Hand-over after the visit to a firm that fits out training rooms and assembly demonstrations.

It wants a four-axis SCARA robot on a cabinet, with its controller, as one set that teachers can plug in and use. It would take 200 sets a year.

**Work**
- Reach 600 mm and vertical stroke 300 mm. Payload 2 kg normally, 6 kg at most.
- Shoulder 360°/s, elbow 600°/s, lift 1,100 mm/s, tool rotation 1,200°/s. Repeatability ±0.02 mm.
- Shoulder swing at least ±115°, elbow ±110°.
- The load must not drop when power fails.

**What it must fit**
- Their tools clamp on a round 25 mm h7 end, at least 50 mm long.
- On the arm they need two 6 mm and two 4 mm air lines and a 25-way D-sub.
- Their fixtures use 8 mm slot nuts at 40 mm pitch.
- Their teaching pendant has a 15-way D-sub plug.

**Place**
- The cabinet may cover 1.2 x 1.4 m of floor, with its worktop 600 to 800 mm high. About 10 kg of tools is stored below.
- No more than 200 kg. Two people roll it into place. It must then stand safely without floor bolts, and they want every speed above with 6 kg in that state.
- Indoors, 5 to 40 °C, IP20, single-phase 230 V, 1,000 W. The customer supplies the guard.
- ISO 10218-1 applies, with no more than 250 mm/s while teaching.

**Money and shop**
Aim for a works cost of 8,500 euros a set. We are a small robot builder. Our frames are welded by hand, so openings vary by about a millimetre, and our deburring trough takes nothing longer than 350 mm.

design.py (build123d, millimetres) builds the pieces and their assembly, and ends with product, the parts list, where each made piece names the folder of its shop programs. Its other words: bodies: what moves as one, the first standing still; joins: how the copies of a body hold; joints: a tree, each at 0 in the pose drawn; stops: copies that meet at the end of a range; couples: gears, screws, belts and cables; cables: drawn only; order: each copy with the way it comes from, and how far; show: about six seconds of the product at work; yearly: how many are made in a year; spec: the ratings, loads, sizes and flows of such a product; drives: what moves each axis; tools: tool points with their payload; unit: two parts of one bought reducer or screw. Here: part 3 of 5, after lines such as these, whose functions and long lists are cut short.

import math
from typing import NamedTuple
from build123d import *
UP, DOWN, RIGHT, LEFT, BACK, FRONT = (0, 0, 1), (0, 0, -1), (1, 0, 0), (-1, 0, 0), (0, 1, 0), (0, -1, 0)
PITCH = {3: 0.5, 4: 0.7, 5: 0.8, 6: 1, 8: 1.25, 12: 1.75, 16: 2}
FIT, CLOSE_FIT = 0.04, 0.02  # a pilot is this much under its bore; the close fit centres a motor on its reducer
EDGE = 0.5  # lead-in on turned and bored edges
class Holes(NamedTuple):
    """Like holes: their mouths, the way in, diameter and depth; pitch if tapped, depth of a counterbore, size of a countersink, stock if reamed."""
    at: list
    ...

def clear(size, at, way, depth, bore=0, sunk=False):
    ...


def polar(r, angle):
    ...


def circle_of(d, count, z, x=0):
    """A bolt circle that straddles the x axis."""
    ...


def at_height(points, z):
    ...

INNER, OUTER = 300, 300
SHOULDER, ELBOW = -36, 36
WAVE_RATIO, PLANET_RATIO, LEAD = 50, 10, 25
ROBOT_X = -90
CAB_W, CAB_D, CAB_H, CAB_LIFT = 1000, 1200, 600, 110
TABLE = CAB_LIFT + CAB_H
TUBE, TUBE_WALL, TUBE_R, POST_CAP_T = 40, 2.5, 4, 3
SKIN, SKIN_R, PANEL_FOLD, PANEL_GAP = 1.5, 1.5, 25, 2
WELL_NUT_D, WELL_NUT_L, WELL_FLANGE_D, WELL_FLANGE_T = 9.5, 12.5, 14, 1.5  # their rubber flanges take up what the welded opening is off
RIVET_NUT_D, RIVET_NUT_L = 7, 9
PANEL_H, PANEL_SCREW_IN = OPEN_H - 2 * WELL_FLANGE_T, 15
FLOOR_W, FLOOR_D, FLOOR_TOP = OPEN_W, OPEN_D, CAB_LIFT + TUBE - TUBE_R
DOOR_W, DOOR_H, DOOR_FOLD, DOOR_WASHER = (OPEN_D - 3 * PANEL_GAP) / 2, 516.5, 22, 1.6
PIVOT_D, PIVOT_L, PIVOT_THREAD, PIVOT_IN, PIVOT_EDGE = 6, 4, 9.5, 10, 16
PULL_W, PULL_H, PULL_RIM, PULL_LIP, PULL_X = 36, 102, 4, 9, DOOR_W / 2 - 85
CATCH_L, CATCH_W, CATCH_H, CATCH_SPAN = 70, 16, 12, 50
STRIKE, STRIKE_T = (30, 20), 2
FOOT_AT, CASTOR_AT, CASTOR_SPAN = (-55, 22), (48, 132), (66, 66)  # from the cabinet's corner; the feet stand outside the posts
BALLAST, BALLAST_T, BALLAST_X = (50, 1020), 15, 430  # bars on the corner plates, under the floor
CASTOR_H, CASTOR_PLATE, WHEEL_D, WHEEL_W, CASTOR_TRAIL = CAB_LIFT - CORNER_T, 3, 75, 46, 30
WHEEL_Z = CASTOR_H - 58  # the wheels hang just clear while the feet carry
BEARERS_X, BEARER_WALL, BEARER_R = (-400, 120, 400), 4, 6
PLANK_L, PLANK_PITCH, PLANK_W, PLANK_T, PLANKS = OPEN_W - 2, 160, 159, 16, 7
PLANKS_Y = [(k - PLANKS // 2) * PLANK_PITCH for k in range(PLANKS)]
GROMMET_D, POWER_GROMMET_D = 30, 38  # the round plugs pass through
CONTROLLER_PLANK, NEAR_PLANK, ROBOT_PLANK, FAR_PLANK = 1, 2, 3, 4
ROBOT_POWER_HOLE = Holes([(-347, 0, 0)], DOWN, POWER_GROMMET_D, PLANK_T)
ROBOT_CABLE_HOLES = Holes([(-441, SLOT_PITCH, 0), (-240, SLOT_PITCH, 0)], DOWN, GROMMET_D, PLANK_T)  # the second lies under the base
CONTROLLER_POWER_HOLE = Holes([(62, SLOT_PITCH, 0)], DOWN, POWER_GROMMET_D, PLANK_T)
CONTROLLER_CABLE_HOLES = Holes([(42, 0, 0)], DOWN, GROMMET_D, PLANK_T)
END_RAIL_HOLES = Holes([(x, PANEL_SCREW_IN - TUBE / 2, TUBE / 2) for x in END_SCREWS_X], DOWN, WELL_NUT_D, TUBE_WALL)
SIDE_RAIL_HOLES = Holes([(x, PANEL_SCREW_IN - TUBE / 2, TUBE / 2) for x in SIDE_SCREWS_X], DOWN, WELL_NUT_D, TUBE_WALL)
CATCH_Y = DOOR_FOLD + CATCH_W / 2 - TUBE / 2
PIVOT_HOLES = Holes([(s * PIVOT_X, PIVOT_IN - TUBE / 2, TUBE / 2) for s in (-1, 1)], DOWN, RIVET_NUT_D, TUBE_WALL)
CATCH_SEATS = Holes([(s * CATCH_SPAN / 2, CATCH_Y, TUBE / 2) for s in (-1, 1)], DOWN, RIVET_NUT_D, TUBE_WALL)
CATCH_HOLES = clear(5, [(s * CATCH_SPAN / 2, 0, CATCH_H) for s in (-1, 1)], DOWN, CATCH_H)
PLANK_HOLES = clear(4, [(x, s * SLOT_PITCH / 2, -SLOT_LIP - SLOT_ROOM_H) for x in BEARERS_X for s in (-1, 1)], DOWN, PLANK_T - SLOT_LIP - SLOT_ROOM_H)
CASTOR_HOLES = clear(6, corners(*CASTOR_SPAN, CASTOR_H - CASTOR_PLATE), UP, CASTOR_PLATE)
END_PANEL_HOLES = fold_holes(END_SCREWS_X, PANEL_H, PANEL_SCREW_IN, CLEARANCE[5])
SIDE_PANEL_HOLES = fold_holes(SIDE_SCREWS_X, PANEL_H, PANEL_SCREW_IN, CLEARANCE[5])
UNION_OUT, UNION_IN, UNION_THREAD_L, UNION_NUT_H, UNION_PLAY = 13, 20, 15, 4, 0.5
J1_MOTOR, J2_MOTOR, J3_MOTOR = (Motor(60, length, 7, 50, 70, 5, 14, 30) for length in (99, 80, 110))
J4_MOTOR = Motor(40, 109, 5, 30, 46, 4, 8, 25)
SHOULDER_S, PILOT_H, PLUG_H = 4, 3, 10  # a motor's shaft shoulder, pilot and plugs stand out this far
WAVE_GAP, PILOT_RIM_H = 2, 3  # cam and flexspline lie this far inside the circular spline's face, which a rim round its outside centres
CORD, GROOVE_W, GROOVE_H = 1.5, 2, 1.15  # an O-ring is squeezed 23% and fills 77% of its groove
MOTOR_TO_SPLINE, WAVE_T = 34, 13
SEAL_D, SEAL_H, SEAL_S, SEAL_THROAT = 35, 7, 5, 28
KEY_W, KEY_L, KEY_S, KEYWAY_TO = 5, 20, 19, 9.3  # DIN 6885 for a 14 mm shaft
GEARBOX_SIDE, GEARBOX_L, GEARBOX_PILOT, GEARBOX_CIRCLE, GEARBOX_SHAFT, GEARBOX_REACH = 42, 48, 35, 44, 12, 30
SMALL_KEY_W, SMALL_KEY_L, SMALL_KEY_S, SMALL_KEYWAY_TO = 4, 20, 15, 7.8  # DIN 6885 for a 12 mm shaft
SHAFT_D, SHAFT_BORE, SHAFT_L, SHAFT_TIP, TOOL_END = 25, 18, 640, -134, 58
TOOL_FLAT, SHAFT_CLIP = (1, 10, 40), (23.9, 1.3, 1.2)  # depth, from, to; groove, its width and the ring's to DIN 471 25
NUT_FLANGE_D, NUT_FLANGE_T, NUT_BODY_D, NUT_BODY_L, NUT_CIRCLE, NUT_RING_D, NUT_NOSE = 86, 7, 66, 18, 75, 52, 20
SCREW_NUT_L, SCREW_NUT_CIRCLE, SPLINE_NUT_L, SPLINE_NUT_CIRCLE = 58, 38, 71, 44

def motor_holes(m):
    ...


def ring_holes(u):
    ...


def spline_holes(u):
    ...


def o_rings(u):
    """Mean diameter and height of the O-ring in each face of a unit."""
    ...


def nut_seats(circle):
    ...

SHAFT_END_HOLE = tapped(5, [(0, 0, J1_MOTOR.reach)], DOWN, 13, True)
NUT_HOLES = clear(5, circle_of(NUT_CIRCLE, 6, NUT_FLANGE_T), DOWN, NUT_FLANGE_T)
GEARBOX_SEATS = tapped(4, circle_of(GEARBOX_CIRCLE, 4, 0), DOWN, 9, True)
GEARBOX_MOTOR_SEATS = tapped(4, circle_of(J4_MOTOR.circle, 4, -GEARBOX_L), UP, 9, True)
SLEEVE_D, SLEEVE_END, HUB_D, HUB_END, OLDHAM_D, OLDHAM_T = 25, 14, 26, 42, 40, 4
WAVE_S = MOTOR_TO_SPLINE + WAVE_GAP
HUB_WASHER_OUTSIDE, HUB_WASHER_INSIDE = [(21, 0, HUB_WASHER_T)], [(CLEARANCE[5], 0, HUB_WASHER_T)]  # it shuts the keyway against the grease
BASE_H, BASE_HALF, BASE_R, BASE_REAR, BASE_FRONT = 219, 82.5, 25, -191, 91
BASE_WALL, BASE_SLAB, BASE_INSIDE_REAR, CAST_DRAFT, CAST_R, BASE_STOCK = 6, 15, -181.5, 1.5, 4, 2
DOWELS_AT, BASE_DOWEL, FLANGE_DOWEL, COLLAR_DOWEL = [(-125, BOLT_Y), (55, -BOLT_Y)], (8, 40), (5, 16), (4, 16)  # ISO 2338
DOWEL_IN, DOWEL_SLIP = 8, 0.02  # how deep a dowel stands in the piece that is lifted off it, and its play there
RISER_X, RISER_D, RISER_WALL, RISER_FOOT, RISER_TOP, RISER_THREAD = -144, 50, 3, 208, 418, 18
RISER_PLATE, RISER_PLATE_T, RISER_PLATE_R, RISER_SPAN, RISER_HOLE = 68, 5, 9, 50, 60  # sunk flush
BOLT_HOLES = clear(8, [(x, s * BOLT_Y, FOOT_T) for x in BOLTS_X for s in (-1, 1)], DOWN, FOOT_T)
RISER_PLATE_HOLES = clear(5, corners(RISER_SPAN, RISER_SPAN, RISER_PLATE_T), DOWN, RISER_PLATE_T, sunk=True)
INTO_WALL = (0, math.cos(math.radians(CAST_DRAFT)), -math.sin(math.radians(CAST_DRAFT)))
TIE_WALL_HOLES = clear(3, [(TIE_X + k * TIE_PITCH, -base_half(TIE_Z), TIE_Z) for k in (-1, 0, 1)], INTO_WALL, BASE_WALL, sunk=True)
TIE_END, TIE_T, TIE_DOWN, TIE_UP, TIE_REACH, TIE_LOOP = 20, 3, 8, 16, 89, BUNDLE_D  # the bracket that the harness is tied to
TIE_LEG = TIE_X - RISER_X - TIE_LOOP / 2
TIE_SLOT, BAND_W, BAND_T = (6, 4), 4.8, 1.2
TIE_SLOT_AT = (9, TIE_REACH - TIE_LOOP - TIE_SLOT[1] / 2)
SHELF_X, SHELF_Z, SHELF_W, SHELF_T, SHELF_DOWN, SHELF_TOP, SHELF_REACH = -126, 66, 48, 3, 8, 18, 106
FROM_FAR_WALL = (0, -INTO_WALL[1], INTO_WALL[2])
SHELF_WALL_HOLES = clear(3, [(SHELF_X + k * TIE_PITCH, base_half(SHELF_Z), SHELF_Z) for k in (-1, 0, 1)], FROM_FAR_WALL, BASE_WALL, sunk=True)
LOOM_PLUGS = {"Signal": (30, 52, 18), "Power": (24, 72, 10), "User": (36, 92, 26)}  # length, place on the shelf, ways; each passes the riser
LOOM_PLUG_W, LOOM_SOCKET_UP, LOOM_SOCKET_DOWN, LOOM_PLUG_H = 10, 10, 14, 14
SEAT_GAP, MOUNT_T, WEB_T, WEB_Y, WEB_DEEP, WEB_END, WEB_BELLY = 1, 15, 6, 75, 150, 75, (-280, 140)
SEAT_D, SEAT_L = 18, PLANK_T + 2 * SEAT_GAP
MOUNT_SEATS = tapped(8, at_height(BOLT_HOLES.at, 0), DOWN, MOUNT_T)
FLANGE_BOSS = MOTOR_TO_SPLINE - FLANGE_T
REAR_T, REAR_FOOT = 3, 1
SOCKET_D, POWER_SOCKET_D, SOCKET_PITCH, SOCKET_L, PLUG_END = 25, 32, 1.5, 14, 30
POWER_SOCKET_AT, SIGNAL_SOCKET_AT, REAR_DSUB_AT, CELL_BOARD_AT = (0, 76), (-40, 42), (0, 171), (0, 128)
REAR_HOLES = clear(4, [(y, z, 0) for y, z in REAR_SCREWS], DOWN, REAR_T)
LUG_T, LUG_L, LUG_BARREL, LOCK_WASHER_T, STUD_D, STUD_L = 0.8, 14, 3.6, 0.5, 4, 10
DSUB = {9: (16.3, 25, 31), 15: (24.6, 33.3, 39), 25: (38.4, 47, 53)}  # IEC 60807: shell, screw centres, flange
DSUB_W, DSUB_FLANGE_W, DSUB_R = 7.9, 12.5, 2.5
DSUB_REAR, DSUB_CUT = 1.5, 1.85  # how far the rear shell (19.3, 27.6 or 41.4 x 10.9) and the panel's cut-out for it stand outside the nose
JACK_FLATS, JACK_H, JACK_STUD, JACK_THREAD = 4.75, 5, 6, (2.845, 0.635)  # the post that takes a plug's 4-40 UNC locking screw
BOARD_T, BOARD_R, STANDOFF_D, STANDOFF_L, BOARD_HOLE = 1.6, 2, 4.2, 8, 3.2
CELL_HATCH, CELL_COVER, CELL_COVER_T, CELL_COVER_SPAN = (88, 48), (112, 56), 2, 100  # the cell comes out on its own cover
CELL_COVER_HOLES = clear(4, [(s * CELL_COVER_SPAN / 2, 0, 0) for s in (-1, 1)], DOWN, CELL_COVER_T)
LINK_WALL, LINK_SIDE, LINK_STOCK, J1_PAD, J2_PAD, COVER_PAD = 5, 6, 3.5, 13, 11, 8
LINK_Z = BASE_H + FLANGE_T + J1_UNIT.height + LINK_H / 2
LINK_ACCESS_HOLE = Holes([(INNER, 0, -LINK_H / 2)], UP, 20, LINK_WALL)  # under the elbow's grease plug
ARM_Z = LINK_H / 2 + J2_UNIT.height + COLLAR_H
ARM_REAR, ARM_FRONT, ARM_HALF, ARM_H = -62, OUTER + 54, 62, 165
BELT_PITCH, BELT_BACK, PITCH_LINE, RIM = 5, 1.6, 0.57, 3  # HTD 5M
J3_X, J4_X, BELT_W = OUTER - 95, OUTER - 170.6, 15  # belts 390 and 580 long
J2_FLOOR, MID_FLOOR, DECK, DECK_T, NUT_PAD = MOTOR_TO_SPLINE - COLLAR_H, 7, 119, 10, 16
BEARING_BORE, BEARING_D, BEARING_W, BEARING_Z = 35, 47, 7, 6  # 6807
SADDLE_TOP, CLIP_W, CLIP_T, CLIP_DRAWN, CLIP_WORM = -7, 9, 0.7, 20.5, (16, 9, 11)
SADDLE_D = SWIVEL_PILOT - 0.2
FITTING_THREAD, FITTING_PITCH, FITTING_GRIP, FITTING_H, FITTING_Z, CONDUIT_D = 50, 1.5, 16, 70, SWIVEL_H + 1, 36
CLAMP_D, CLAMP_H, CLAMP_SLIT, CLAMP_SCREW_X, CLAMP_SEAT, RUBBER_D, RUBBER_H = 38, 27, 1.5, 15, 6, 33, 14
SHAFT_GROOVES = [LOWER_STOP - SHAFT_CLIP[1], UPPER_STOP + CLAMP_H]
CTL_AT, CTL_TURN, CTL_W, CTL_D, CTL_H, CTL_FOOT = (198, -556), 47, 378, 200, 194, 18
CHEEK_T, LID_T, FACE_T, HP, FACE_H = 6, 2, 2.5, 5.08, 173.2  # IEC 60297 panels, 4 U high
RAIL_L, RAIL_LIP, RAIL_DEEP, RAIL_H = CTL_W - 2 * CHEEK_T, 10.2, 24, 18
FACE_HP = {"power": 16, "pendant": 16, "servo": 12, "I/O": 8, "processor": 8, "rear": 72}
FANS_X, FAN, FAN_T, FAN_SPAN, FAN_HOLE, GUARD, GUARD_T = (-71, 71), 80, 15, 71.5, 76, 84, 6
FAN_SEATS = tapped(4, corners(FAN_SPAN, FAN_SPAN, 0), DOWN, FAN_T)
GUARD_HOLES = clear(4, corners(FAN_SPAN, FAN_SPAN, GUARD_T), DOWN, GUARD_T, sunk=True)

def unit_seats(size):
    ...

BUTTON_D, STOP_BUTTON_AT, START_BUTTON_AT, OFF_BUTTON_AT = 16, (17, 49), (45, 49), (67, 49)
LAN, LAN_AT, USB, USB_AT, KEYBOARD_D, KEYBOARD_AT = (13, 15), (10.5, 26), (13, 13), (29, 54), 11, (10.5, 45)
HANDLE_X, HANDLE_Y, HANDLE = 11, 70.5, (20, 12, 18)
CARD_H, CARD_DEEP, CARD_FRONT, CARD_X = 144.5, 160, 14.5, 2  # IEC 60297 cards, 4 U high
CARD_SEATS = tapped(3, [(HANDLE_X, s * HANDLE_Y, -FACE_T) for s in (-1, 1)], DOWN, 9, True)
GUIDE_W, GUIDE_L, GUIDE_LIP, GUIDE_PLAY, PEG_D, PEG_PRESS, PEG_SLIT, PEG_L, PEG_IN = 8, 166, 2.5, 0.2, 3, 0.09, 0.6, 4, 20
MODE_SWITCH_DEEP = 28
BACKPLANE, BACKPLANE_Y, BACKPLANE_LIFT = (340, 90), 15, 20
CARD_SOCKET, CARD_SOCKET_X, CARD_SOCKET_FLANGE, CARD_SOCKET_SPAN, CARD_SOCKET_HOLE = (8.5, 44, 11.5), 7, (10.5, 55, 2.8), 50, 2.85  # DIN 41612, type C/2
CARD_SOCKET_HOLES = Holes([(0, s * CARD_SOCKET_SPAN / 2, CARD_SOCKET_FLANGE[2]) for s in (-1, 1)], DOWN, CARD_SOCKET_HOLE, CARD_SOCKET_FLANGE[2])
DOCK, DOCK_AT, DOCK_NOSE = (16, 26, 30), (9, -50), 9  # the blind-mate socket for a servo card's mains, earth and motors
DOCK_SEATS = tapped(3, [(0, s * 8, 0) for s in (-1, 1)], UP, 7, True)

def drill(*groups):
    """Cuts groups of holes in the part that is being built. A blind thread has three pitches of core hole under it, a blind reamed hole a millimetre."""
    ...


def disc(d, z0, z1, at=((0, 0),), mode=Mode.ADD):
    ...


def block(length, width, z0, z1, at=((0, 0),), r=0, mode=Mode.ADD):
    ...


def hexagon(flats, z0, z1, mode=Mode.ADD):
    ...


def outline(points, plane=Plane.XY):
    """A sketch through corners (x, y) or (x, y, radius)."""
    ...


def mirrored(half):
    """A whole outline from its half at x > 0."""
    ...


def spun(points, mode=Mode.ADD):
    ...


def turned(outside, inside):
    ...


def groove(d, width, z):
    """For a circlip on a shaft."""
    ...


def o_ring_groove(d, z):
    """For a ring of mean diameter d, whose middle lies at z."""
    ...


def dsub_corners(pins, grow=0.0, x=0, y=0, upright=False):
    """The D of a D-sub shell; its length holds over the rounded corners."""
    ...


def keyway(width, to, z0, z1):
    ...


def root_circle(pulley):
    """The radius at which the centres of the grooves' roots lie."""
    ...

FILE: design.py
def make_door_pivot():
    with BuildPart() as p:
        spun([(0, -PIVOT_THREAD), (2.5, -PIVOT_THREAD), (2.5, 0), (PIVOT_D / 2, 0), (PIVOT_D / 2, PIVOT_L), (5, PIVOT_L), (5, PIVOT_L + 4.5), (0, PIVOT_L + 4.5)])
        hexagon(3, PIVOT_L + 2, PIVOT_L + 4.5, Mode.SUBTRACT)
    return p.part


def make_well_nut():
    with BuildPart() as p:
        disc(WELL_FLANGE_D, 0, WELL_FLANGE_T)
        disc(WELL_NUT_D + 0.2, -WELL_NUT_L, 0)
        disc(5, -WELL_NUT_L, WELL_FLANGE_T, mode=Mode.SUBTRACT)
    return p.part


def make_earth_stud():
    with BuildPart() as p:
        disc(STUD_D, 0, STUD_L)
    return p.part


def make_harness_tie():
    """Round the harness and the bracket's leg, through its slot."""
    with BuildPart() as p:
        for grow, mode in ((BAND_T, Mode.ADD), (0, Mode.SUBTRACT)):
            x0, x1, z0, z1 = TIE_LEG - TIE_T - grow, TIE_LEG + TIE_LOOP + grow, TIE_REACH - TIE_LOOP - grow, TIE_REACH + grow
            r = TIE_LOOP / 2 + grow - 0.5
            extrude(outline([(x0, z0), (x1, z0, r), (x1, z1, r), (x0, z1)], Plane.XZ.offset(-TIE_SLOT_AT[0])), BAND_W / 2, both=True, mode=mode)
    return p.part


def make_harness_clip():
    """Its band lies round the saddle on one side, and is drawn into the bush on the other."""
    r, (length, high, wide) = SADDLE_D / 2, CLIP_WORM
    with BuildPart() as p:
        with BuildSketch():
            for grow, mode in ((CLIP_T, Mode.ADD), (0, Mode.SUBTRACT)):
                with BuildLine():
                    for y in (r + grow, -CLIP_DRAWN - grow):
                        ThreePointArc((-r - grow, 0), (0, y), (r + grow, 0))
                make_face(mode=mode)
        extrude(amount=CLIP_W / 2, both=True)
        block(length, high, -wide / 2, wide / 2, [(0, r + high / 2 + 0.1)], 1)
        with BuildSketch(Plane.YZ.offset(length / 2)):
            with Locations((r + high / 2 + 1, 0)):
                RegularPolygon(3.5, 6, major_radius=False)
        extrude(amount=6)
    return p.part


def make_door_catch():
    with BuildPart() as p:
        block(CATCH_L, CATCH_W, 0, CATCH_H, r=1)
        drill(CATCH_HOLES)
    return p.part


def barbs(half, width, panel):
    """A snap-in part's two barbs, which catch behind its panel."""
    for s in (-1, 1):
        extrude(outline([(s * (half - 0.5), -panel - 0.05), (s * (half + 0.6), -panel - 0.05), (s * half, -panel - 4), (s * (half - 0.5), -panel - 4)], Plane.XZ), width / 2, both=True)


def make_door_pull():
    with BuildPart() as p:
        block(PULL_W + 2 * PULL_RIM, PULL_H + 2 * PULL_RIM, 0, 2, r=3)
        block(PULL_W, PULL_H, -16, 0, r=2)
        barbs(PULL_W / 2, 30, SKIN)
        block(PULL_W - 3, PULL_H - 8, -14.5, -1, r=3, mode=Mode.SUBTRACT)
        block(PULL_W - 3 - PULL_LIP, PULL_H - 8, -1, 2, [(-PULL_LIP / 2, 0)], 3, Mode.SUBTRACT)
    return p.part


def make_foot_pad():
    with BuildPart() as p:
        spun([(0, 0), (39, 0, 3), (39, 12, 6), (27, 26, 2), (0, 26)])
    return p.part


def make_foot_stem():
    with BuildPart() as p:
        spun([(0, 26), (22, 26), (22, 28), (10, 32), (8, 32), (8, 130), (0, 130)])
        hexagon(19, 31, 40)
    return p.part


def make_castor_fork():
    cheek = [(30, 84), (-38, 84), (-CASTOR_TRAIL - 18, WHEEL_Z - 12, 14), (-CASTOR_TRAIL + 14, WHEEL_Z - 16, 14), (30, 60, 10)]
    with BuildPart() as p:
        block(82, 82, CASTOR_H - CASTOR_PLATE, CASTOR_H, r=6)
        disc(58, 84, CASTOR_H - CASTOR_PLATE)
        extrude(outline(cheek, Plane.YZ), WHEEL_W / 2 + 4, both=True)
        block(WHEEL_W + 1, 200, 0, 81, mode=Mode.SUBTRACT)
        with Locations((0, -CASTOR_TRAIL, WHEEL_Z)):
            Cylinder(6, WHEEL_W + 9, rotation=(0, 90, 0))
        drill(CASTOR_HOLES)
    return p.part


def make_castor_wheel():
    with BuildPart() as p:
        spun([(6.05, -WHEEL_W / 2), (WHEEL_D / 2, -WHEEL_W / 2, 7), (WHEEL_D / 2, WHEEL_W / 2, 7), (6.05, WHEEL_W / 2)])
    return p.part


def make_grommet(d, cable):
    r, bore = d / 2, cable / 2 + 1
    with BuildPart() as p:
        spun([(bore, -PLANK_T - 3), (r - 1, -PLANK_T - 3), (r + 0.7, -PLANK_T), (r, -PLANK_T), (r, 0), (r + 2.5, 0), (r + 2.5, 2), (bore + 1, 2), (bore, 1)])
    return p.part


def make_blanking_plug():
    r = LINK_ACCESS_HOLE.d / 2
    with BuildPart() as p:
        spun([(0, 1.2), (r + 2, 0.8), (r + 2, 0), (r, 0), (r, -LINK_WALL), (r + 0.5, -LINK_WALL), (r - 0.4, -LINK_WALL - 3), (r - 1, -LINK_WALL - 3), (r - 1, 0), (0, 0)])
    return p.part


def make_loom_socket(length):
    with BuildPart() as p:
        block(length + 3, LOOM_PLUG_W + 3, 0, LOOM_SOCKET_UP, r=1)
        block(length, LOOM_PLUG_W, -LOOM_SOCKET_DOWN, 0, r=0.6)
        barbs(length / 2, 5, SHELF_T)
        block(length - 2, LOOM_PLUG_W - 2, 1, LOOM_SOCKET_UP, mode=Mode.SUBTRACT)
        block(length - 0.5, 4.5, LOOM_SOCKET_UP - 7, LOOM_SOCKET_UP - 2, mode=Mode.SUBTRACT)
    return p.part


def make_loom_plug(length):
    with BuildPart() as p:
        block(length, LOOM_PLUG_W, 0, LOOM_PLUG_H, r=1)
        block(length - 2.1, LOOM_PLUG_W - 2.1, 1.5 - LOOM_SOCKET_UP, 0)
        barbs(length / 2 - 1.05, 4, 2)
    return p.part


def motor_plugs(m, brake=False):
    """The middles of the encoder, power and brake plugs, on the +x side."""
    return [(m.side / 2 + PLUG_H / 2, 0, z - m.length) for z in (10, 32, 54)[:2 + brake]]


def make_motor_case(m, brake=False):
    with BuildPart() as p:
        block(m.side, m.side, -m.flange, 0, r=m.side / 10)
        disc(m.pilot - CLOSE_FIT, 0, PILOT_H)
        cut = (m.circle / 2 - m.screw - 0.5) * math.sqrt(2) - m.side / 2
        extrude(outline(mirrored([(cut, -m.side / 2), (m.side / 2, -cut), (m.side / 2, cut), (cut, m.side / 2)]), Plane.XY.offset(-m.flange)), m.length - m.flange, dir=DOWN)
        with Locations(*motor_plugs(m, brake)):
            Box(PLUG_H, 14, 14)
        disc(m.shaft + 3.06, 22 - m.length, PILOT_H, mode=Mode.SUBTRACT)
        disc(m.side / 2 + 1, 31.9 - m.length, -11.9, mode=Mode.SUBTRACT)
        drill(motor_holes(m))
    return p.part


def key_shape(width, length, shaft, s):
    """A parallel key, sunk in the +x side of its shaft."""
    with BuildPart() as p:
        with BuildSketch(Plane.YZ.offset(shaft / 2 - width / 2 - 0.5)):
            with Locations((0, s)):
                SlotOverall(length, width, rotation=90)
        extrude(amount=width)
    return p.part


def make_key():
    return key_shape(KEY_W, KEY_L, J1_MOTOR.shaft, KEY_S)


def make_small_key():
    return key_shape(SMALL_KEY_W, SMALL_KEY_L, GEARBOX_SHAFT, SMALL_KEY_S)


def make_motor_rotor(m):
    key = make_key()
    with BuildPart() as p:
        disc(m.shaft + 3, 23 - m.length, SHOULDER_S)
        disc(m.side / 2, 32 - m.length, -12)
        spun([(0, SHOULDER_S), ((m.shaft - FIT / 2) / 2, SHOULDER_S), ((m.shaft - FIT / 2) / 2, m.reach - EDGE), (m.shaft / 2 - EDGE, m.reach), (0, m.reach)])
        if m is J4_MOTOR:
            block(2, m.shaft, SHOULDER_S, m.reach, [(m.shaft / 2, 0)], mode=Mode.SUBTRACT)
        else:
            add(key, mode=Mode.SUBTRACT)
            drill(SHAFT_END_HOLE)
    return p.part


def raceway(r, z, gap=0.0):
    return [(r + gap, z - 3 - gap), (r + 3 + 2 * gap, z), (r + gap, z + 3 + gap)]


def make_flexspline(u):
    r, pilot, top = u.cup_d / 2, u.link_pilot / 2, u.height - WAVE_GAP
    with BuildPart() as p:
        spun([(pilot + EDGE, 0), (u.d / 2, 0), (u.d / 2, 4), (pilot + 1, 4), (pilot, 3.2), (r + 0.8, 3.2), (r + 0.8, top), (r, top), (r, 2.4), (pilot, 2.4), (pilot, EDGE)])
        o_ring_groove(*o_rings(u)[0])
        drill(ring_holes(u))
    return p.part


def make_outer_race(u):
    r = u.spline_d / 2 + 0.5
    with BuildPart() as p:
        spun([(r + 0.03, 4), *raceway(r, 13, 0.03), (r + 0.03, u.ring), (u.d / 2 - EDGE, u.ring), (u.d / 2, u.ring - EDGE), (u.d / 2, 4)])
        drill(ring_holes(u))
    return p.part


def make_circular_spline(u):
    r, pilot, cup, top = u.spline_d / 2 + 0.5, (u.spline_d - CLOSE_FIT) / 2, u.cup_d / 2, u.height - WAVE_GAP
    with BuildPart() as p:
        spun([(cup + 2.5, 5), (r, 5), *raceway(r, 13), (r, u.ring), (pilot, u.ring), (pilot, u.height - EDGE), (pilot - EDGE, u.height), (u.mouth / 2, u.height), (u.mouth / 2, top),
              (cup + 0.9, top), (cup + 0.9, top - WAVE_T), (cup + 2.5, top - WAVE_T)])
        o_ring_groove(*o_rings(u)[1])
        drill(spline_holes(u))
    return p.part


def make_wave_generator(u):
    """Keyed hub, Oldham disc and cam with its bearing."""
    r, disc_z = u.cup_d / 2 - 0.05, WAVE_S - OLDHAM_T
    with BuildPart() as p:
        turned([(HUB_D, SLEEVE_END, disc_z - OLDHAM_T), (OLDHAM_D, disc_z - OLDHAM_T, disc_z), (OLDHAM_D - 3, disc_z, WAVE_S), (2 * r, WAVE_S, WAVE_S + WAVE_T)],
               [(J1_MOTOR.shaft, SLEEVE_END, HUB_END), (HUB_WASHER_OUTSIDE[0][0] + 3, HUB_END, WAVE_S + WAVE_T)])
        keyway(KEY_W, KEYWAY_TO, SLEEVE_END, HUB_END)
        for z in (WAVE_S, WAVE_S + WAVE_T - 2):
            spun([(r - 7, z), (r - 1.5, z), (r - 1.5, z + 2), (r - 7, z + 2)], Mode.SUBTRACT)
    return p.part


def make_lip_seal():
    a, b = SLEEVE_D / 2, SEAL_D / 2 + 0.1
    with BuildPart() as p:
        spun([(a + 1, 0), (b, 0), (b, SEAL_H), (b - 1.5, SEAL_H), (b - 1.5, 1.5), (a + 2, 1.5), (a + 1.5, 6), (a + 0.6, 6), (a - 0.15, 5), (a + 1, 2)])
    return p.part


def make_gearbox_case():
    with BuildPart() as p:
        block(GEARBOX_SIDE, GEARBOX_SIDE, -GEARBOX_L, 0, r=4)
        disc(GEARBOX_PILOT - FIT, 0, PILOT_H)
        for d, z0, z1 in ((17.06, -10, PILOT_H), (24.1, -18.1, -9.9), (16.06, -GEARBOX_L, -18), (20.1, -40.1, -31.9), (J4_MOTOR.pilot, -GEARBOX_L, PILOT_H + 1.5 - GEARBOX_L)):
            disc(d, z0, z1, mode=Mode.SUBTRACT)
        drill(GEARBOX_SEATS, GEARBOX_MOTOR_SEATS)
    return p.part


def make_gearbox_output():
    key = make_small_key()
    with BuildPart() as p:
        disc(24, -18, -10)
        disc(17, -10, SHOULDER_S)
        disc(GEARBOX_SHAFT - FIT / 2, SHOULDER_S, GEARBOX_REACH)
        add(key, mode=Mode.SUBTRACT)
    return p.part


def make_gearbox_input():
    m = J4_MOTOR
    with BuildPart() as p:
        disc(16, SHOULDER_S + 0.5 - GEARBOX_L, -18.5)
        disc(20, -40, -32)
        with BuildSketch(Plane.XY.offset(-GEARBOX_L)):
            Circle(m.shaft / 2)
            with Locations((m.shaft / 2 + 0.01, 0)):
                Rectangle(2, m.shaft, mode=Mode.SUBTRACT)
        extrude(amount=m.reach + 1, mode=Mode.SUBTRACT)
    return p.part


SPLINE_GROOVES = [polar(SHAFT_D / 2 + 0.9, 45 + 90 * k) for k in range(4)]


def make_shaft():
    """A hollow ball screw spline: one right-hand groove and four straight ones. The tool end is 25 h7, with the straight grooves and a flat that clocks the tool."""
    with BuildPart() as turn:
        with BuildLine() as path:
            Helix(LEAD, LEAD, SHAFT_D / 2 + 1)
        with BuildSketch(Plane.XZ):
            with Locations((SHAFT_D / 2 + 1, 0)):
                RegularPolygon(2.2, 4)
        sweep(path=path.line, is_frenet=True)
    with BuildPart() as p:
        turned([(SHAFT_D - FIT / 2, 0, SHAFT_L)], [(SHAFT_BORE, 0, SHAFT_L)])
        for k in range(int((SHAFT_L - TOOL_END - CLAMP_H) / LEAD) - 1):
            with Locations(Location((0, 0, TOOL_END + CLAMP_H + k * LEAD), 20)):
                add(turn.part, mode=Mode.SUBTRACT)
        disc(4, TOOL_END + CLAMP_H, SHAFT_L, SPLINE_GROOVES, Mode.SUBTRACT)
        disc(4, -1, TOOL_END + CLAMP_H, SPLINE_GROOVES, Mode.SUBTRACT)
        block(SHAFT_D, 2 * TOOL_FLAT[0], *TOOL_FLAT[1:], [(0, SHAFT_D / 2)], mode=Mode.SUBTRACT)
        for z in SHAFT_GROOVES:
            groove(*SHAFT_CLIP[:2], z - SHAFT_TIP)
    return p.part


def make_nut_housing():
    r = NUT_RING_D / 2
    with BuildPart() as p:
        spun([(r + 0.03, -NUT_BODY_L), *raceway(r, -6, 0.03), (r + 0.03, NUT_FLANGE_T), (NUT_FLANGE_D / 2, NUT_FLANGE_T), (NUT_FLANGE_D / 2, 0), ((NUT_BODY_D - FIT) / 2, 0),
              ((NUT_BODY_D - FIT) / 2, EDGE - NUT_BODY_L), (NUT_BODY_D / 2 - EDGE, -NUT_BODY_L)])
        drill(NUT_HOLES)
    return p.part


def nut_ring(length, circle, ball_rows=()):
    r, bore = (NUT_RING_D - FIT) / 2, SHAFT_D / 2 + 0.02
    with BuildPart() as p:
        spun([(bore, NUT_NOSE - length), (r, NUT_NOSE - length), *raceway(r, -6), (r, NUT_NOSE - EDGE), (r - EDGE, NUT_NOSE), (bore, NUT_NOSE)])
        if ball_rows:
            disc(3.94, NUT_NOSE - length + 5, NUT_NOSE - 5, ball_rows)
        drill(nut_seats(circle))
    return p.part


def make_screw_nut():
    return nut_ring(SCREW_NUT_L, SCREW_NUT_CIRCLE)


def make_spline_nut():
    return nut_ring(SPLINE_NUT_L, SPLINE_NUT_CIRCLE, SPLINE_GROOVES)


def make_belt(small, large, span, width):
    """A toothed belt round a pulley at the origin and one at x = span; the teeth are drawn along its two runs."""
    lean = math.degrees(math.asin((large.d - small.d) / 2 / span))
    with BuildPart() as p:
        with BuildSketch():
            for grow, mode in ((BELT_BACK, Mode.ADD), (0, Mode.SUBTRACT)):
                a, b = small.d / 2 + grow, large.d / 2 + grow
                (x0, y0), (x1, y1) = polar(a, 90 + lean), polar(b, 90 + lean)
                with BuildLine():
                    ThreePointArc((x0, y0), (-a, 0), (x0, -y0))
                    ThreePointArc((span + x1, y1), (span + b, 0), (span + x1, -y1))
                    for s in (-1, 1):
                        Line((x0, s * y0), (span + x1, s * y1))
                make_face(mode=mode)
            x0, y0 = polar(root_circle(small), 90 + lean)
            run = [polar(along, lean) for along in range(3 * BELT_PITCH, int(span) - 3 * BELT_PITCH + 1, BELT_PITCH)]
            with Locations(*[(x0 + x, s * (y0 + y)) for x, y in run for s in (-1, 1)]):
                Circle(1.5)
        extrude(amount=width)
    return p.part


def make_circlip(bore, outside, thickness):
    with BuildPart() as p:
        disc(outside, 0, thickness)
        disc(bore, 0, thickness, mode=Mode.SUBTRACT)
        keyway(8, outside, 0, thickness)
    return p.part


def make_bearing_ring(outer):
    r = (BEARING_BORE + BEARING_D) / 4 - 1
    ridge = [(r, 2), (r + 1.5, BEARING_W / 2), (r, BEARING_W - 2)]
    with BuildPart() as p:
        if outer:
            spun([(r + 2, 0), (r + 0.05, 1.5), *[(x + 0.05, z) for x, z in ridge], (r + 0.05, BEARING_W - 1.5), (r + 2, BEARING_W), (BEARING_D / 2 - 0.3, BEARING_W), (BEARING_D / 2, BEARING_W - 0.3), (BEARING_D / 2, 0.3), (BEARING_D / 2 - 0.3, 0)])
        else:
            spun([(BEARING_BORE / 2 + 0.3, 0), (r, 0), *ridge, (r, BEARING_W), (BEARING_BORE / 2 + 0.3, BEARING_W), (BEARING_BORE / 2, BEARING_W - 0.3), (BEARING_BORE / 2, 0.3)])
    return p.part


def make_conduit_fitting():
    with BuildPart() as p:
        spun([(FITTING_THREAD / 2, 0), (36.5, 0, 2), (36.5, 31, 2), (22.5, 31), (22.5, 56), (24, 57), (24, FITTING_H, 1), (CONDUIT_D / 2 + 0.3, FITTING_H), (CONDUIT_D / 2 + 0.3, 44), (15, 44), (15, FITTING_GRIP), (FITTING_THREAD / 2, FITTING_GRIP)])
        disc(12, 0, 31, circle_of(81, 12, 0), Mode.SUBTRACT)
        disc(8, 60, FITTING_H, circle_of(53, 10, 0), Mode.SUBTRACT)
    return p.part


def make_air_fitting(u):
    collet = u.hose + 5
    with BuildPart() as p:
        hexagon(u.flats, 0, 5)
        disc(u.thread, -UNION_THREAD_L, 0)
        disc(collet, 3 - UNION_IN, UNION_OUT - 3)
        disc(u.hose + 2, -UNION_IN, UNION_OUT)
        for z in (-UNION_IN, UNION_OUT - 1):
            disc(collet, z, z + 1)
        disc(u.hose, -UNION_IN, UNION_OUT, mode=Mode.SUBTRACT)
    return p.part


def make_panel_button(thread, bezel, high):
    with BuildPart() as p:
        spun([(0, -22), (thread / 2 - 1, -22), (thread / 2 - 1, -10), (thread / 2, -10), (thread / 2, 0), (bezel / 2, 0), (bezel / 2, high - 3), (bezel / 2 - 1.5, high - 3), (bezel / 2 - 1.5, high, 2), (0, high)])
    return p.part


def make_stop_button():
    with BuildPart() as p:
        spun([(0, -30), (7, -30), (7, -11), (BUTTON_D / 2, -11), (BUTTON_D / 2, 0), (10.5, 0), (10.5, 11), (14.5, 13), (14.5, 22, 5), (0, 24)])
    return p.part


def make_key_switch():
    """Its key is drawn out."""
    with BuildPart() as p:
        spun([(0, -MODE_SWITCH_DEEP), (7, -MODE_SWITCH_DEEP), (7, -10), (BUTTON_D / 2, -10), (BUTTON_D / 2, 0), (9, 0), (9, 7, 1), (5, 7), (5, 8), (0, 8)])
        block(1.5, 7, -4, 8, mode=Mode.SUBTRACT)
    return p.part


def contacts(barrel, z0, z1, mode):
    """A ring of pins, or of the holes that take them."""
    disc(2 + 0.2 * (mode == Mode.SUBTRACT), z0, z1, circle_of(barrel / 2, 8, 0), mode)


def make_round_socket(d, barrel, pins=False):
    with BuildPart() as p:
        disc(d, -SOCKET_L, 0)
        hexagon(d + 5, 0, 3)
        disc(barrel, 3, 13)
        if pins:
            disc(barrel - 6, 5, 13, mode=Mode.SUBTRACT)
        contacts(barrel, 5, 12 if pins else 13, Mode.ADD if pins else Mode.SUBTRACT)
    return p.part


def make_round_plug(barrel, pins=True):
    r = barrel / 2
    with BuildPart() as p:
        spun([(r, 5), (r + 2.5, 5), (r + 2.5, 19), (r - 1.5, 23), (r - 2.5, PLUG_END), (0, PLUG_END), (0, 13), (r, 13)])
        if not pins:
            disc(barrel - 6.2, 5.5, 13)
        contacts(barrel, 6 if pins else 5.5, 13, Mode.ADD if pins else Mode.SUBTRACT)
    return p.part


def dsub_face(pins, z, dense=False):
    """The sockets of a D-sub connector, in two rows; at high density the same shell has three."""
    n = pins // 2 + 1
    pitch, rows = (2.29, ((n, 1.98), (n, 0), (n, -1.98))) if dense else (2.77, ((n, 1.42), (n - 1, -1.42)))
    block(1.1, 1.1, z - 2, z, [(pitch * (k - (count - 1) / 2), y) for count, y in rows for k in range(count)], mode=Mode.SUBTRACT)


def dsub_holes(pins):
    return Holes([(s * DSUB[pins][1] / 2, 0, 1) for s in (-1, 1)], DOWN, 3.1, 1)


def make_panel_dsub(pins, dense=False):
    with BuildPart() as p:
        block(DSUB[pins][2], DSUB_FLANGE_W, 0, 1, r=1)
        extrude(outline(dsub_corners(pins)), 6, dir=UP)
        extrude(outline(dsub_corners(pins, DSUB_REAR)), 10, dir=DOWN)
        dsub_face(pins, 6, dense)
        drill(dsub_holes(pins))
    return p.part


def make_jack_post():
    with BuildPart() as p:
        hexagon(JACK_FLATS, 0, JACK_H)
        disc(3, -JACK_STUD, 0)
        disc(JACK_THREAD[0], 1, JACK_H, mode=Mode.SUBTRACT)
    return p.part


def make_card_dsub(pins):
    with BuildPart() as p:
        block(DSUB[pins][2], DSUB_FLANGE_W, -CARD_FRONT, 0, r=1)
        extrude(outline(dsub_corners(pins)), 6, dir=UP)
        disc(4.8, 0, 5.8, dsub_holes(pins).at)
        dsub_face(pins, 6)
    return p.part


def make_card_port(size, high, ways=1):
    with BuildPart() as p:
        block(*size, -CARD_FRONT, high, r=0.6)
        block(size[0] - 3, size[1] / ways - 2.5, -6, high, [(0, (k - (ways - 1) / 2) * size[1] / ways) for k in range(ways)], mode=Mode.SUBTRACT)
    return p.part


def make_keyboard_port():
    with BuildPart() as p:
        disc(KEYBOARD_D, -CARD_FRONT, 0.5)
        spun([(3.8, -5), (4.6, -5), (4.6, 0.5), (3.8, 0.5)], Mode.SUBTRACT)
    return p.part


CARD_END = CTL_D - BACKPLANE_LIFT - BOARD_T  # from the front panel to the backplane's face


def make_card(kind):
    """The board, the strip behind its sockets, two blocks for the handles' screws, its shrouded plug, and a heat sink with the power plug, or chips."""
    width = FACE_HP[kind] * HP
    with BuildPart() as p:
        block(BOARD_T, CARD_H, -CARD_DEEP, -CARD_FRONT, [(CARD_X, 0)])
        block(width - 4, CARD_H, -CARD_FRONT - BOARD_T, -CARD_FRONT, [(width / 2 - 0.8, 0)])
        block(10, 12, -CARD_FRONT - BOARD_T, -FACE_T, CARD_SEATS.at)
        block(CARD_SOCKET[0] + 2.4, CARD_SOCKET[1] + 2.4, 5 - CARD_END, 8 - CARD_DEEP, [(CARD_SOCKET_X, 0)])
        block(CARD_SOCKET[0] + 0.4, CARD_SOCKET[1] + 0.4, 5 - CARD_END, CARD_SOCKET[2] + 0.2 - CARD_END, [(CARD_SOCKET_X, 0)], mode=Mode.SUBTRACT)
        if kind == "servo":
            dock = DOCK[2] + FACE_T - CTL_D
            block(DOCK[0] - 2, DOCK[1] - 2, dock + 0.2, 10 - CARD_DEEP, [DOCK_AT])
            block(DOCK[0] - 4.4, DOCK[1] - 4.4, dock + 0.2 - DOCK_NOSE, dock + 0.2, [DOCK_AT])
            block(6, 110, -130, -50, [(5.8, 0)])
            for k in range(9):
                block(32, 110, -130 + 9.75 * k, -128 + 9.75 * k, [(24.8, 0)])
        else:
            block(4, 30, -110, -80, [(4.8, y) for y in (-30, 30)])
        drill(CARD_SEATS)
    return p.part


def make_handle():
    width, height, deep = HANDLE
    with BuildPart() as p:
        block(width - 6, height - 2, 0, deep - 3)
        block(width, height, deep - 3, deep, r=1)
        drill(clear(3, [(0, 0, deep)], DOWN, deep, bore=deep - 4))
    return p.part


def make_snap_in(size, rocker):
    """The mains switch or the mains inlet."""
    with BuildPart() as p:
        block(size[0] + 3.5, size[1] + 3.5, 0, 2, r=1)
        block(*size, -24, 0, r=0.6)
        barbs(size[0] / 2, 10, FACE_T)
        if rocker:
            extrude(outline([(-12, 2), (12, 2), (12, 7), (0, 3.5), (-12, 3)], Plane.YZ), 9, both=True)
        else:
            block(size[0] - 3, 9, -10, 2, [(0, y) for y in (-11.5, 0, 11.5)], mode=Mode.SUBTRACT)
    return p.part


def make_fan():
    with BuildPart() as p:
        block(FAN, FAN, -FAN_T, 0, r=4)
        disc(FAN_HOLE, -FAN_T, 0, mode=Mode.SUBTRACT)
        disc(30, -FAN_T, -1)
        block(FAN - 2, 4, -3, -1)
        with PolarLocations(25, 7):
            with Locations((0, 0, -FAN_T / 2 - 1)):
                Box(24, 13, 1.2, rotation=(45, 0, 0))
        drill(FAN_SEATS)
    return p.part


def make_fan_guard():
    with BuildPart() as p:
        block(GUARD, GUARD, 0, GUARD_T, r=5)
        disc(FAN_HOLE, 0, GUARD_T - 2, mode=Mode.SUBTRACT)
        for k in range(-4, 5):
            block(5, 2 * math.sqrt((FAN_HOLE / 2 - 1) ** 2 - (abs(8 * k) + 2.5) ** 2), 0, GUARD_T, [(8 * k, 0)], mode=Mode.SUBTRACT)
        drill(GUARD_HOLES)
    return p.part


def make_case_foot():
    with BuildPart() as p:
        spun([(2.25, 0), (14, 0), (12.5, CTL_FOOT, 1.5), (5, CTL_FOOT), (5, 6), (2.25, 6)])
    return p.part


def make_boxed_unit(size):
    """A power supply, filter or contactor, with a terminal strip along its top."""
    with BuildPart() as p:
        block(*size[:2], 0, size[2] - 8, r=2)
        block(size[0] - 12, size[1] - 10, size[2] - 8, size[2])
        drill(unit_seats(size))
    return p.part


def make_earth_lug():
    with BuildPart() as p:
        disc(8, 0, LUG_T)
        block(LUG_L / 2, 3, 0, LUG_T, [(LUG_L / 4, 0)])
        with Locations((LUG_L - 4, 0, LUG_BARREL / 2 - 0.1)):
            Cylinder(LUG_BARREL / 2, 8, rotation=(0, 90, 0))
        disc(4.3, 0, LUG_T, mode=Mode.SUBTRACT)
    return p.part


def make_card_socket():
    with BuildPart() as p:
        block(*CARD_SOCKET[:2], 0, CARD_SOCKET[2])
        chamfer(p.edges().group_by(Axis.Z)[-1], 1)
        block(*CARD_SOCKET_FLANGE[:2], 0, CARD_SOCKET_FLANGE[2])
        drill(CARD_SOCKET_HOLES)
    return p.part


def make_card_dock():
    with BuildPart() as p:
        block(*DOCK[:2], 0, DOCK[2], r=1)
        block(DOCK[0] - 4, DOCK[1] - 4, DOCK[2] - DOCK_NOSE, DOCK[2], mode=Mode.SUBTRACT)
        chamfer(p.faces().sort_by(Axis.Z)[-1].inner_wires()[0].edges(), 1.2)
        drill(DOCK_SEATS)
    return p.part


def make_card_guide():
    """It lies on the rails at z = 0, with its pegs on the slot's edge; the groove flares at both ends."""
    floor, half, end = (CTL_H - CARD_H) / 2 - RAIL_H - GUIDE_PLAY / 2, BOARD_T / 2 + GUIDE_PLAY, GUIDE_L / 2
    slot = mirrored([(half + 2, -end), (half, 8 - end), (half, end - 8), (half + 2, end)])
    with BuildPart() as p:
        block(GUIDE_W, GUIDE_L, 0, floor + GUIDE_LIP, [(CARD_X, 0)])
        extrude(outline([(CARD_X + x, y) for x, y in slot], Plane.XY.offset(floor)), GUIDE_LIP, dir=UP, mode=Mode.SUBTRACT)
        for s in (-1, 1):
            extrude(outline([(s * end, floor - 2), (s * (end - 8), floor), (s * end, floor)], Plane.YZ.offset(CARD_X)), half, both=True, mode=Mode.SUBTRACT)
        pegs = [(0, s * (CTL_D / 2 - PEG_IN)) for s in (-1, 1)]
        disc(PEG_D + PEG_PRESS, -PEG_L, 0, pegs)
        block(2 * PEG_D, PEG_SLIT, -PEG_L, 0, pegs, mode=Mode.SUBTRACT)
    return p.part

# ================================================================ where everything stands
FLIP, HALF_TURN, QUARTER_TURN, UPRIGHT = Rot(180, 0, 0), Rot(0, 0, 180), Rot(0, 0, 90), Rot(90, 0, 0)
WORLD = Location()
BASE = Pos(ROBOT_X, 0, TABLE + SEAT_GAP)
LINK = BASE * Rot(0, 0, SHOULDER) * Pos(0, 0, LINK_Z)
ARM = LINK * Pos(INNER, 0, ARM_Z) * Rot(0, 0, ELBOW)
QUILL = ARM * Pos(OUTER, 0, 0)
SWIVEL = ARM * Pos(0, 0, ARM_H)
CTL = Pos(*CTL_AT, TABLE + CTL_FOOT) * Rot(0, 0, CTL_TURN)
CTL_MIDDLE = CTL * Pos(CTL_W / 2, CTL_D / 2, CTL_H / 2)

PIECES, PLACES, BODIES, SCREWS = {}, {}, {"stand": []}, {}


def every(*names):
    return [f"{name}-{k + 1}" for name in names for k in range(len(PLACES[name]))]


def some(name, *numbers):
    return [f"{name}-{k}" for k in numbers]


def listed(name, body, places, entry):
    PIECES[name], PLACES[name] = entry, list(places)
    for k, copy in enumerate(every(name)):
        BODIES.setdefault(body if isinstance(body, str) else body[k], []).append(copy)


def made(name, material, finish, body, places):
    listed(name, body, places, {"folder": name.lower().replace(" ", "_"), "material": material, "finish": finish})


def bought(name, what, finish, body, places, **more):
    listed(name, body, places, {"bought": what, "finish": finish, **more})


def screws(name, standard, d, length, body, places, finish="blackened steel"):
    SCREWS[name] = standard, d, length
    bought(name, f"{standard} M{d}x{length}", finish, body, places)


def dowels(name, size, body, places):
    """Each is pressed in, and stands DOWEL_IN out of its seat."""
    bought(name, f"ISO2338 {size[0]}x{size[1]}", "steel", body, [place * Pos(0, 0, DOWEL_IN - size[1]) for place in places])


def seats(frames, *groups, lift=0.0):
    """Where the heads of screws bear in these holes, on each of the frames."""
    return [f * Plane(Vector(p) + Vector(g.way) * (g.bore[1] - lift), z_dir=-Vector(g.way)).location for f in frames for g in groups for p in g.at]


def on(frames, points, turn=WORLD):
    return [f * Pos(*p) * turn for f in frames for p in points]


def facing(x, sign):
    """An upright face at x that looks along sign * X, with its own y up."""
    return Plane((x, 0, 0), x_dir=(0, sign, 0), z_dir=(sign, 0, 0)).location


def inner_threads(*groups):
    return [{"male": False, "d": g.d, "pitch": g.pitch, "from": list(p), "to": list(Vector(p) + Vector(g.way) * g.depth)} for g in groups for p in g.at]


def thread(male, d, pitch, z0, z1):
    return {"male": male, "d": d, "pitch": pitch, "from": [0, 0, z0], "to": [0, 0, z1]}


S235, DC01, TURNING_STEEL, BAR, EXTRUDED, SHEET_ALU, CAST_ALU = "mild steel S235", "steel DC01", "free-cutting steel 11SMnPb30", "aluminium 6061-T6", "aluminium 6063-T6", "aluminium 5052-H32", "aluminium A356"
CABINET_GREY, ROBOT_GREY, CAP_GREY, SILVER, PANEL_GREY, CHARCOAL = "#8f989e paint", "#a4abaf paint", "#747d85 paint", "#e9ecef paint", "#bcbdcb paint", "#26282b paint"
BLACK, ZINC, TOUGH_STEEL = "black plastic", "zinc steel", "alloy steel 42CrMo4"

# ---------------------------------------------------------------- cabinet
SIGNS = [(-1, -1), (1, -1), (1, 1), (-1, 1)]
MIDDLE = Pos(0, 0, CAB_LIFT + CAB_H / 2)


def rails(turn, reach):
    return [MIDDLE * Rot(0, 0, turn) * Rot(0, tilt, 0) * Pos(0, TUBE / 2 - reach / 2, TUBE / 2 - CAB_H / 2) for tilt in (0, 180)]


def wall(turn, reach, height, gap=0.0):
    return Rot(0, 0, turn) * Pos(0, -reach / 2, CAB_LIFT + TUBE + gap + height / 2) * UPRIGHT


POSTS = [(i * (CAB_W - TUBE) / 2, j * (CAB_D - TUBE) / 2) for i, j in SIGNS]
FEET = [Pos(i * (CAB_W / 2 - FOOT_AT[0]), j * (CAB_D / 2 - FOOT_AT[1]), 0) for i, j in SIGNS]
CASTORS = [Pos(i * (CAB_W / 2 - CASTOR_AT[0]), j * (CAB_D / 2 - CASTOR_AT[1]), 0) for i, j in SIGNS]
DOORS = [wall(90, CAB_W, DOOR_H, DOOR_WASHER) * Rot(0, 0, turn) * Pos(-(DOOR_W + PANEL_GAP) / 2, 0, 0) for turn in (0, 180)]
DOOR_BODIES = ["front door", "rear door"]
PLANK_FRAMES = [Pos(0, y, TABLE) for y in PLANKS_Y]
made("Corner plate", S235, CABINET_GREY, "stand", [Rot(0, 0, turn) * place for turn in (0, 180) for place in (Pos(-CAB_W / 2, -CAB_D / 2, CASTOR_H), Pos(CAB_W / 2, -CAB_D / 2, CAB_LIFT) * Rot(0, 180, 0))])
made("Ballast bar", S235, CABINET_GREY, "stand", [Pos(s * BALLAST_X, 0, CAB_LIFT) for s in (-1, 1)])
made("Post", S235, CABINET_GREY, "stand", on([Pos(0, 0, CAB_LIFT + (CAB_H - POST_CAP_T) / 2)], POSTS, Rot(0, 90, 0)))
made("Post cap", S235, CABINET_GREY, "stand", on([Pos(0, 0, TABLE - POST_CAP_T)], POSTS))
made("End rail", S235, CABINET_GREY, "stand", rails(0, CAB_D) + rails(180, CAB_D))
made("Side rail", S235, CABINET_GREY, "stand", rails(-90, CAB_W))
made("Door rail", S235, CABINET_GREY, "stand", rails(90, CAB_W))
made("Bearer", S235, CABINET_GREY, "stand", [Pos(x, 0, TABLE - PLANK_T - TUBE / 2) * QUARTER_TURN for x in BEARERS_X])
made("Mount web", S235, CABINET_GREY, "stand", [Pos(0, s * WEB_Y + WEB_T / 2, TABLE) * UPRIGHT for s in (-1, 1)])
made("Mount plate", S235, CABINET_GREY, "stand", [BASE * Pos(0, 0, -SEAT_L)])
made("Floor", DC01, CABINET_GREY, "stand", [Pos(0, 0, FLOOR_TOP)])
made("Louvred panel", DC01, CABINET_GREY, "stand", [wall(turn, CAB_D, PANEL_H, WELL_FLANGE_T) for turn in (0, 180)])
made("Side panel", DC01, CABINET_GREY, "stand", [wall(-90, CAB_W, PANEL_H, WELL_FLANGE_T)])
bought("Well nut", "rubber well nut M5 with brass insert", "black rubber", "stand", seats(PLACES["End rail"], END_RAIL_HOLES) + seats(PLACES["Side rail"], SIDE_RAIL_HOLES),
       material="rubber EPDM", grams=2, threads=[thread(False, 5, PITCH[5], WELL_FLANGE_T, -WELL_NUT_L)])
bought("Rivet nut", "knurled blind rivet nut M5, flush head", ZINC, "stand", [f * FLIP for f in seats(PLACES["Door rail"], PIVOT_HOLES, CATCH_SEATS)], grams=1.5, threads=[thread(False, 5, PITCH[5], 0, RIVET_NUT_L)])
screws("Panel screw", "ISO7380", 5, 16, "stand", seats(PLACES["Louvred panel"], *END_PANEL_HOLES) + seats(PLACES["Side panel"], *SIDE_PANEL_HOLES), ZINC)
made("Door", DC01, CABINET_GREY, DOOR_BODIES, DOORS)
made("Door strike", DC01, CABINET_GREY, [body for body in DOOR_BODIES for _ in (-1, 1)], on(DOORS, [(DOOR_W / 2 - SKIN - STRIKE[0] / 2, s * (DOOR_H / 2 - SKIN - STRIKE[1] / 2), -DOOR_FOLD) for s in (-1, 1)]))
bought("Door pull", "snap-in flush pull 110 x 44, with finger lip", "#d5d8da plastic", DOOR_BODIES, on(DOORS, [(PULL_X, 0, 0)]), material="ABS", grams=25)
bought("Door pivot", "shoulder screw 6 x 4, M5", ZINC, "stand", seats(PLACES["Door rail"], PIVOT_HOLES), threads=[thread(True, 5, PITCH[5], 0, -PIVOT_THREAD)], grams=5)
bought("Door washer", "NYLON M6", "white plastic", "stand", seats(PLACES["Door rail"][:1], PIVOT_HOLES))
bought("Door catch", "twin magnetic door catch, 2 x 10 N", BLACK, "stand", on(PLACES["Door rail"], [(0, CATCH_Y, TUBE / 2)]), material="ABS", grams=30)
screws("Catch screw", "ISO7380", 5, 20, "stand", seats(PLACES["Door catch"], CATCH_HOLES), ZINC)
bought("Foot pad", "levelling foot 78 with rubber pad, M16 x 100", "black rubber", "stand", FEET, material="rubber NBR", grams=130)
bought("Foot stem", "levelling foot 78 with rubber pad, M16 x 100", ZINC, "stand", FEET, threads=[thread(True, 16, PITCH[16], 40, 130)], grams=220)
bought("Foot nut", "ISO4035 M16", ZINC, "stand", on(FEET, [(0, 0, CASTOR_H - 8)]))
# The castors swivel and roll once the feet are screwed up; hanging clear, they count as part of the stand
bought("Castor fork", "swivel castor 75 x 46, 200 kg", "#1c1c1e paint", "stand", CASTORS, grams=620)
bought("Castor wheel", "swivel castor 75 x 46, 200 kg", BLACK, "stand", on(CASTORS, [(0, -CASTOR_TRAIL, WHEEL_Z)], Rot(0, 90, 0)), material="PA6", grams=200)
screws("Castor screw", "ISO4762", 6, 12, "stand", seats(CASTORS, CASTOR_HOLES))
made("Table plank", EXTRUDED, "aluminium", "stand", [f for k, f in enumerate(PLANK_FRAMES) if k not in (CONTROLLER_PLANK, NEAR_PLANK, ROBOT_PLANK, FAR_PLANK)])
made("Robot plank", EXTRUDED, "aluminium", "stand", [PLANK_FRAMES[ROBOT_PLANK]])
made("Controller plank", EXTRUDED, "aluminium", "stand", [PLANK_FRAMES[CONTROLLER_PLANK]])
made("Near seat plank", EXTRUDED, "aluminium", "stand", [PLANK_FRAMES[NEAR_PLANK]])
made("Far seat plank", EXTRUDED, "aluminium", "stand", [PLANK_FRAMES[FAR_PLANK]])
screws("Plank screw", "ISO7380", 4, 8, "stand", seats(PLANK_FRAMES, PLANK_HOLES), ZINC)
POWER_GROMMETS = seats(PLACES["Robot plank"], ROBOT_POWER_HOLE) + seats(PLACES["Controller plank"], CONTROLLER_POWER_HOLE)
GROMMETS = seats(PLACES["Robot plank"], ROBOT_CABLE_HOLES) + seats(PLACES["Controller plank"], CONTROLLER_CABLE_HOLES)
POWER_CABLE_D, SIGNAL_CABLE_D = 12, 9
bought("Power grommet", f"split cable grommet {POWER_GROMMET_D} x {PLANK_T}", "black rubber", "stand", POWER_GROMMETS, material="rubber EPDM", grams=21)
bought("Grommet", f"split cable grommet {GROMMET_D} x {PLANK_T}", "black rubber", "stand", GROMMETS, material="rubber EPDM", grams=13)
made("Seat bush", TURNING_STEEL, ZINC, "stand", on(PLACES["Mount plate"], MOUNT_SEATS.at))
dowels("Base dowel", BASE_DOWEL, "stand", on([BASE], at_height(DOWELS_AT, 0)))

# ---------------------------------------------------------------- base
REAR = BASE * facing(BASE_REAR - REAR_T, -1)
RISER = BASE * Pos(RISER_X, 0, 0)
TIE = BASE * Plane(Vector(TIE_WALL_HOLES.at[1]) + Vector(INTO_WALL) * BASE_WALL, x_dir=LEFT, z_dir=INTO_WALL).location
SHELF = BASE * Plane(Vector(SHELF_WALL_HOLES.at[1]) + Vector(FROM_FAR_WALL) * BASE_WALL, x_dir=RIGHT, z_dir=FROM_FAR_WALL).location
LOOM_AT = {name: SHELF * Pos(0, SHELF_TOP, z) * Rot(-90, 0, 0) for name, (_, z, _) in LOOM_PLUGS.items()}
CELL_LID = REAR * Pos(*CELL_BOARD_AT, CELL_COVER_T)
CELL = CELL_LID * Pos(0, 0, -STANDOFF_L) * Rot(0, 180, 0)
made("Base", CAST_ALU, ROBOT_GREY, "stand", [BASE])
screws("Base bolt", "ISO4762", 8, 45, "stand", seats([BASE], BOLT_HOLES), ZINC)
made("Riser", S235, "#141416 paint", "stand", [RISER])
made("Riser plate", S235, "#141416 paint", "stand", on([RISER], [(0, 0, BASE_H - RISER_PLATE_T)]))
screws("Riser screw", "ISO10642", 5, 12, "stand", seats(PLACES["Riser plate"], RISER_PLATE_HOLES))
made("Tie bracket", DC01, ZINC, "stand", [TIE])
bought("Harness tie", f"cable tie {BAND_W} x 200", BLACK, "stand", [TIE], material="PA6", flexible=True, grams=1)
screws("Tie screw", "ISO10642", 3, 10, "stand", seats([BASE], TIE_WALL_HOLES))
made("Plug shelf", DC01, ZINC, "stand", [SHELF])
screws("Shelf screw", "ISO10642", 3, 10, "stand", seats([BASE], SHELF_WALL_HOLES))
for kind, (_, _, ways) in LOOM_PLUGS.items():
    rating = "600 V 9 A" if kind == "Power" else "50 V 3 A"
    bought(f"{kind} loom socket", f"snap-in connector, {ways} ways, keyed, {rating}", BLACK, "stand", [LOOM_AT[kind]], material="PA6 V0", grams=8)
    bought(f"{kind} loom plug", f"latching plug, {ways} ways, keyed, {rating}", BLACK, "stand", on([LOOM_AT[kind]], [(0, 0, LOOM_SOCKET_UP)]), material="PA6 V0", grams=7)
made("Connector plate", SHEET_ALU, CAP_GREY, "stand", [REAR])
screws("Connector plate screw", "ISO7380", 4, 8, "stand", seats([REAR], REAR_HOLES))
made("Cell cover", SHEET_ALU, CAP_GREY, "stand", [CELL_LID])
screws("Cell cover screw", "ISO7380", 4, 6, "stand", seats([CELL_LID], CELL_COVER_HOLES))
made("Cell board", "FR4", "green", "stand", [CELL])

# ---------------------------------------------------------------- shoulder and elbow
J1_FACE = BASE * Pos(0, 0, BASE_H - FLANGE_BOSS) * HALF_TURN
J2_FACE = ARM * Pos(0, 0, J2_FLOOR) * FLIP
J3_AT = ARM * Pos(J3_X, 0, DECK) * HALF_TURN
GEARBOX = ARM * Pos(J4_X, 0, 0) * FLIP * HALF_TURN
J4_FACE = GEARBOX * Pos(0, 0, -GEARBOX_L)
FACES, ROTORS = [J1_FACE, J2_FACE], ["shoulder rotor", "elbow rotor"]


def motor(name, m, what, grams, body, rotor, place):
    bought(f"{name} motor", what, CHARCOAL, body, [place], grams=grams[0])
    bought(f"{name} rotor", what, "steel", rotor, [place], grams=grams[1], **({} if m is J4_MOTOR else {"threads": inner_threads(SHAFT_END_HOLE)}))
    screws(f"{name} motor screw", "ISO4762", m.screw, {J1_MOTOR: 16, J4_MOTOR: 12}.get(m, 14), body, seats([place], motor_holes(m)))


def strain_wave(name, u, size, grams, on_link, on_motor_side, body, rotor, face):
    what = f"strain wave reducer, hat type with crossed roller bearing and Oldham coupling, size {size}, {WAVE_RATIO}:1"
    bought(f"{name} flexspline", what, "blackened steel", "inner link", [on_link], grams=grams[0])
    bought(f"{name} outer race", what, "blackened steel", "inner link", [on_link], grams=grams[1])
    bought(f"{name} circular spline", what, "steel", body, [on_motor_side], grams=grams[2], threads=inner_threads(spline_holes(u)))
    bought(f"{name} wave generator", what, "steel", rotor, [face], grams=grams[3])
    screws(f"{name} ring screw", "ISO4762", u.screw, 35, "inner link", seats([on_link], ring_holes(u)))
    for side, carrier, frame, (d, z) in zip(("link", "spline"), ("inner link", body), (on_link, on_motor_side), o_rings(u)):
        bought(f"{name} {side} O-ring", f"ORING {d - CORD:g}x{CORD}", "black rubber", carrier, [frame * Pos(0, 0, z)], material="rubber NBR")


motor("Shoulder", J1_MOTOR, "AC servo motor 400 W 200 V 2.4 A, 1.27 Nm, 17-bit absolute encoder", (950, 300), "stand", "shoulder rotor", J1_FACE)
motor("Elbow", J2_MOTOR, "AC servo motor 200 W 200 V 1.5 A, 0.64 Nm, 17-bit absolute encoder", (620, 200), "outer arm", "elbow rotor", J2_FACE)
motor("Lift", J3_MOTOR, "AC servo motor 200 W 200 V 1.5 A, 0.64 Nm, 24 V brake 1.27 Nm, 17-bit absolute encoder", (1050, 250), "outer arm", "lift rotor", J3_AT)
motor("Roll", J4_MOTOR, "AC servo motor 100 W 200 V 1.1 A, 0.32 Nm, 24 V brake 0.32 Nm, 17-bit absolute encoder", (540, 110), "outer arm", "roll rotor", J4_FACE)
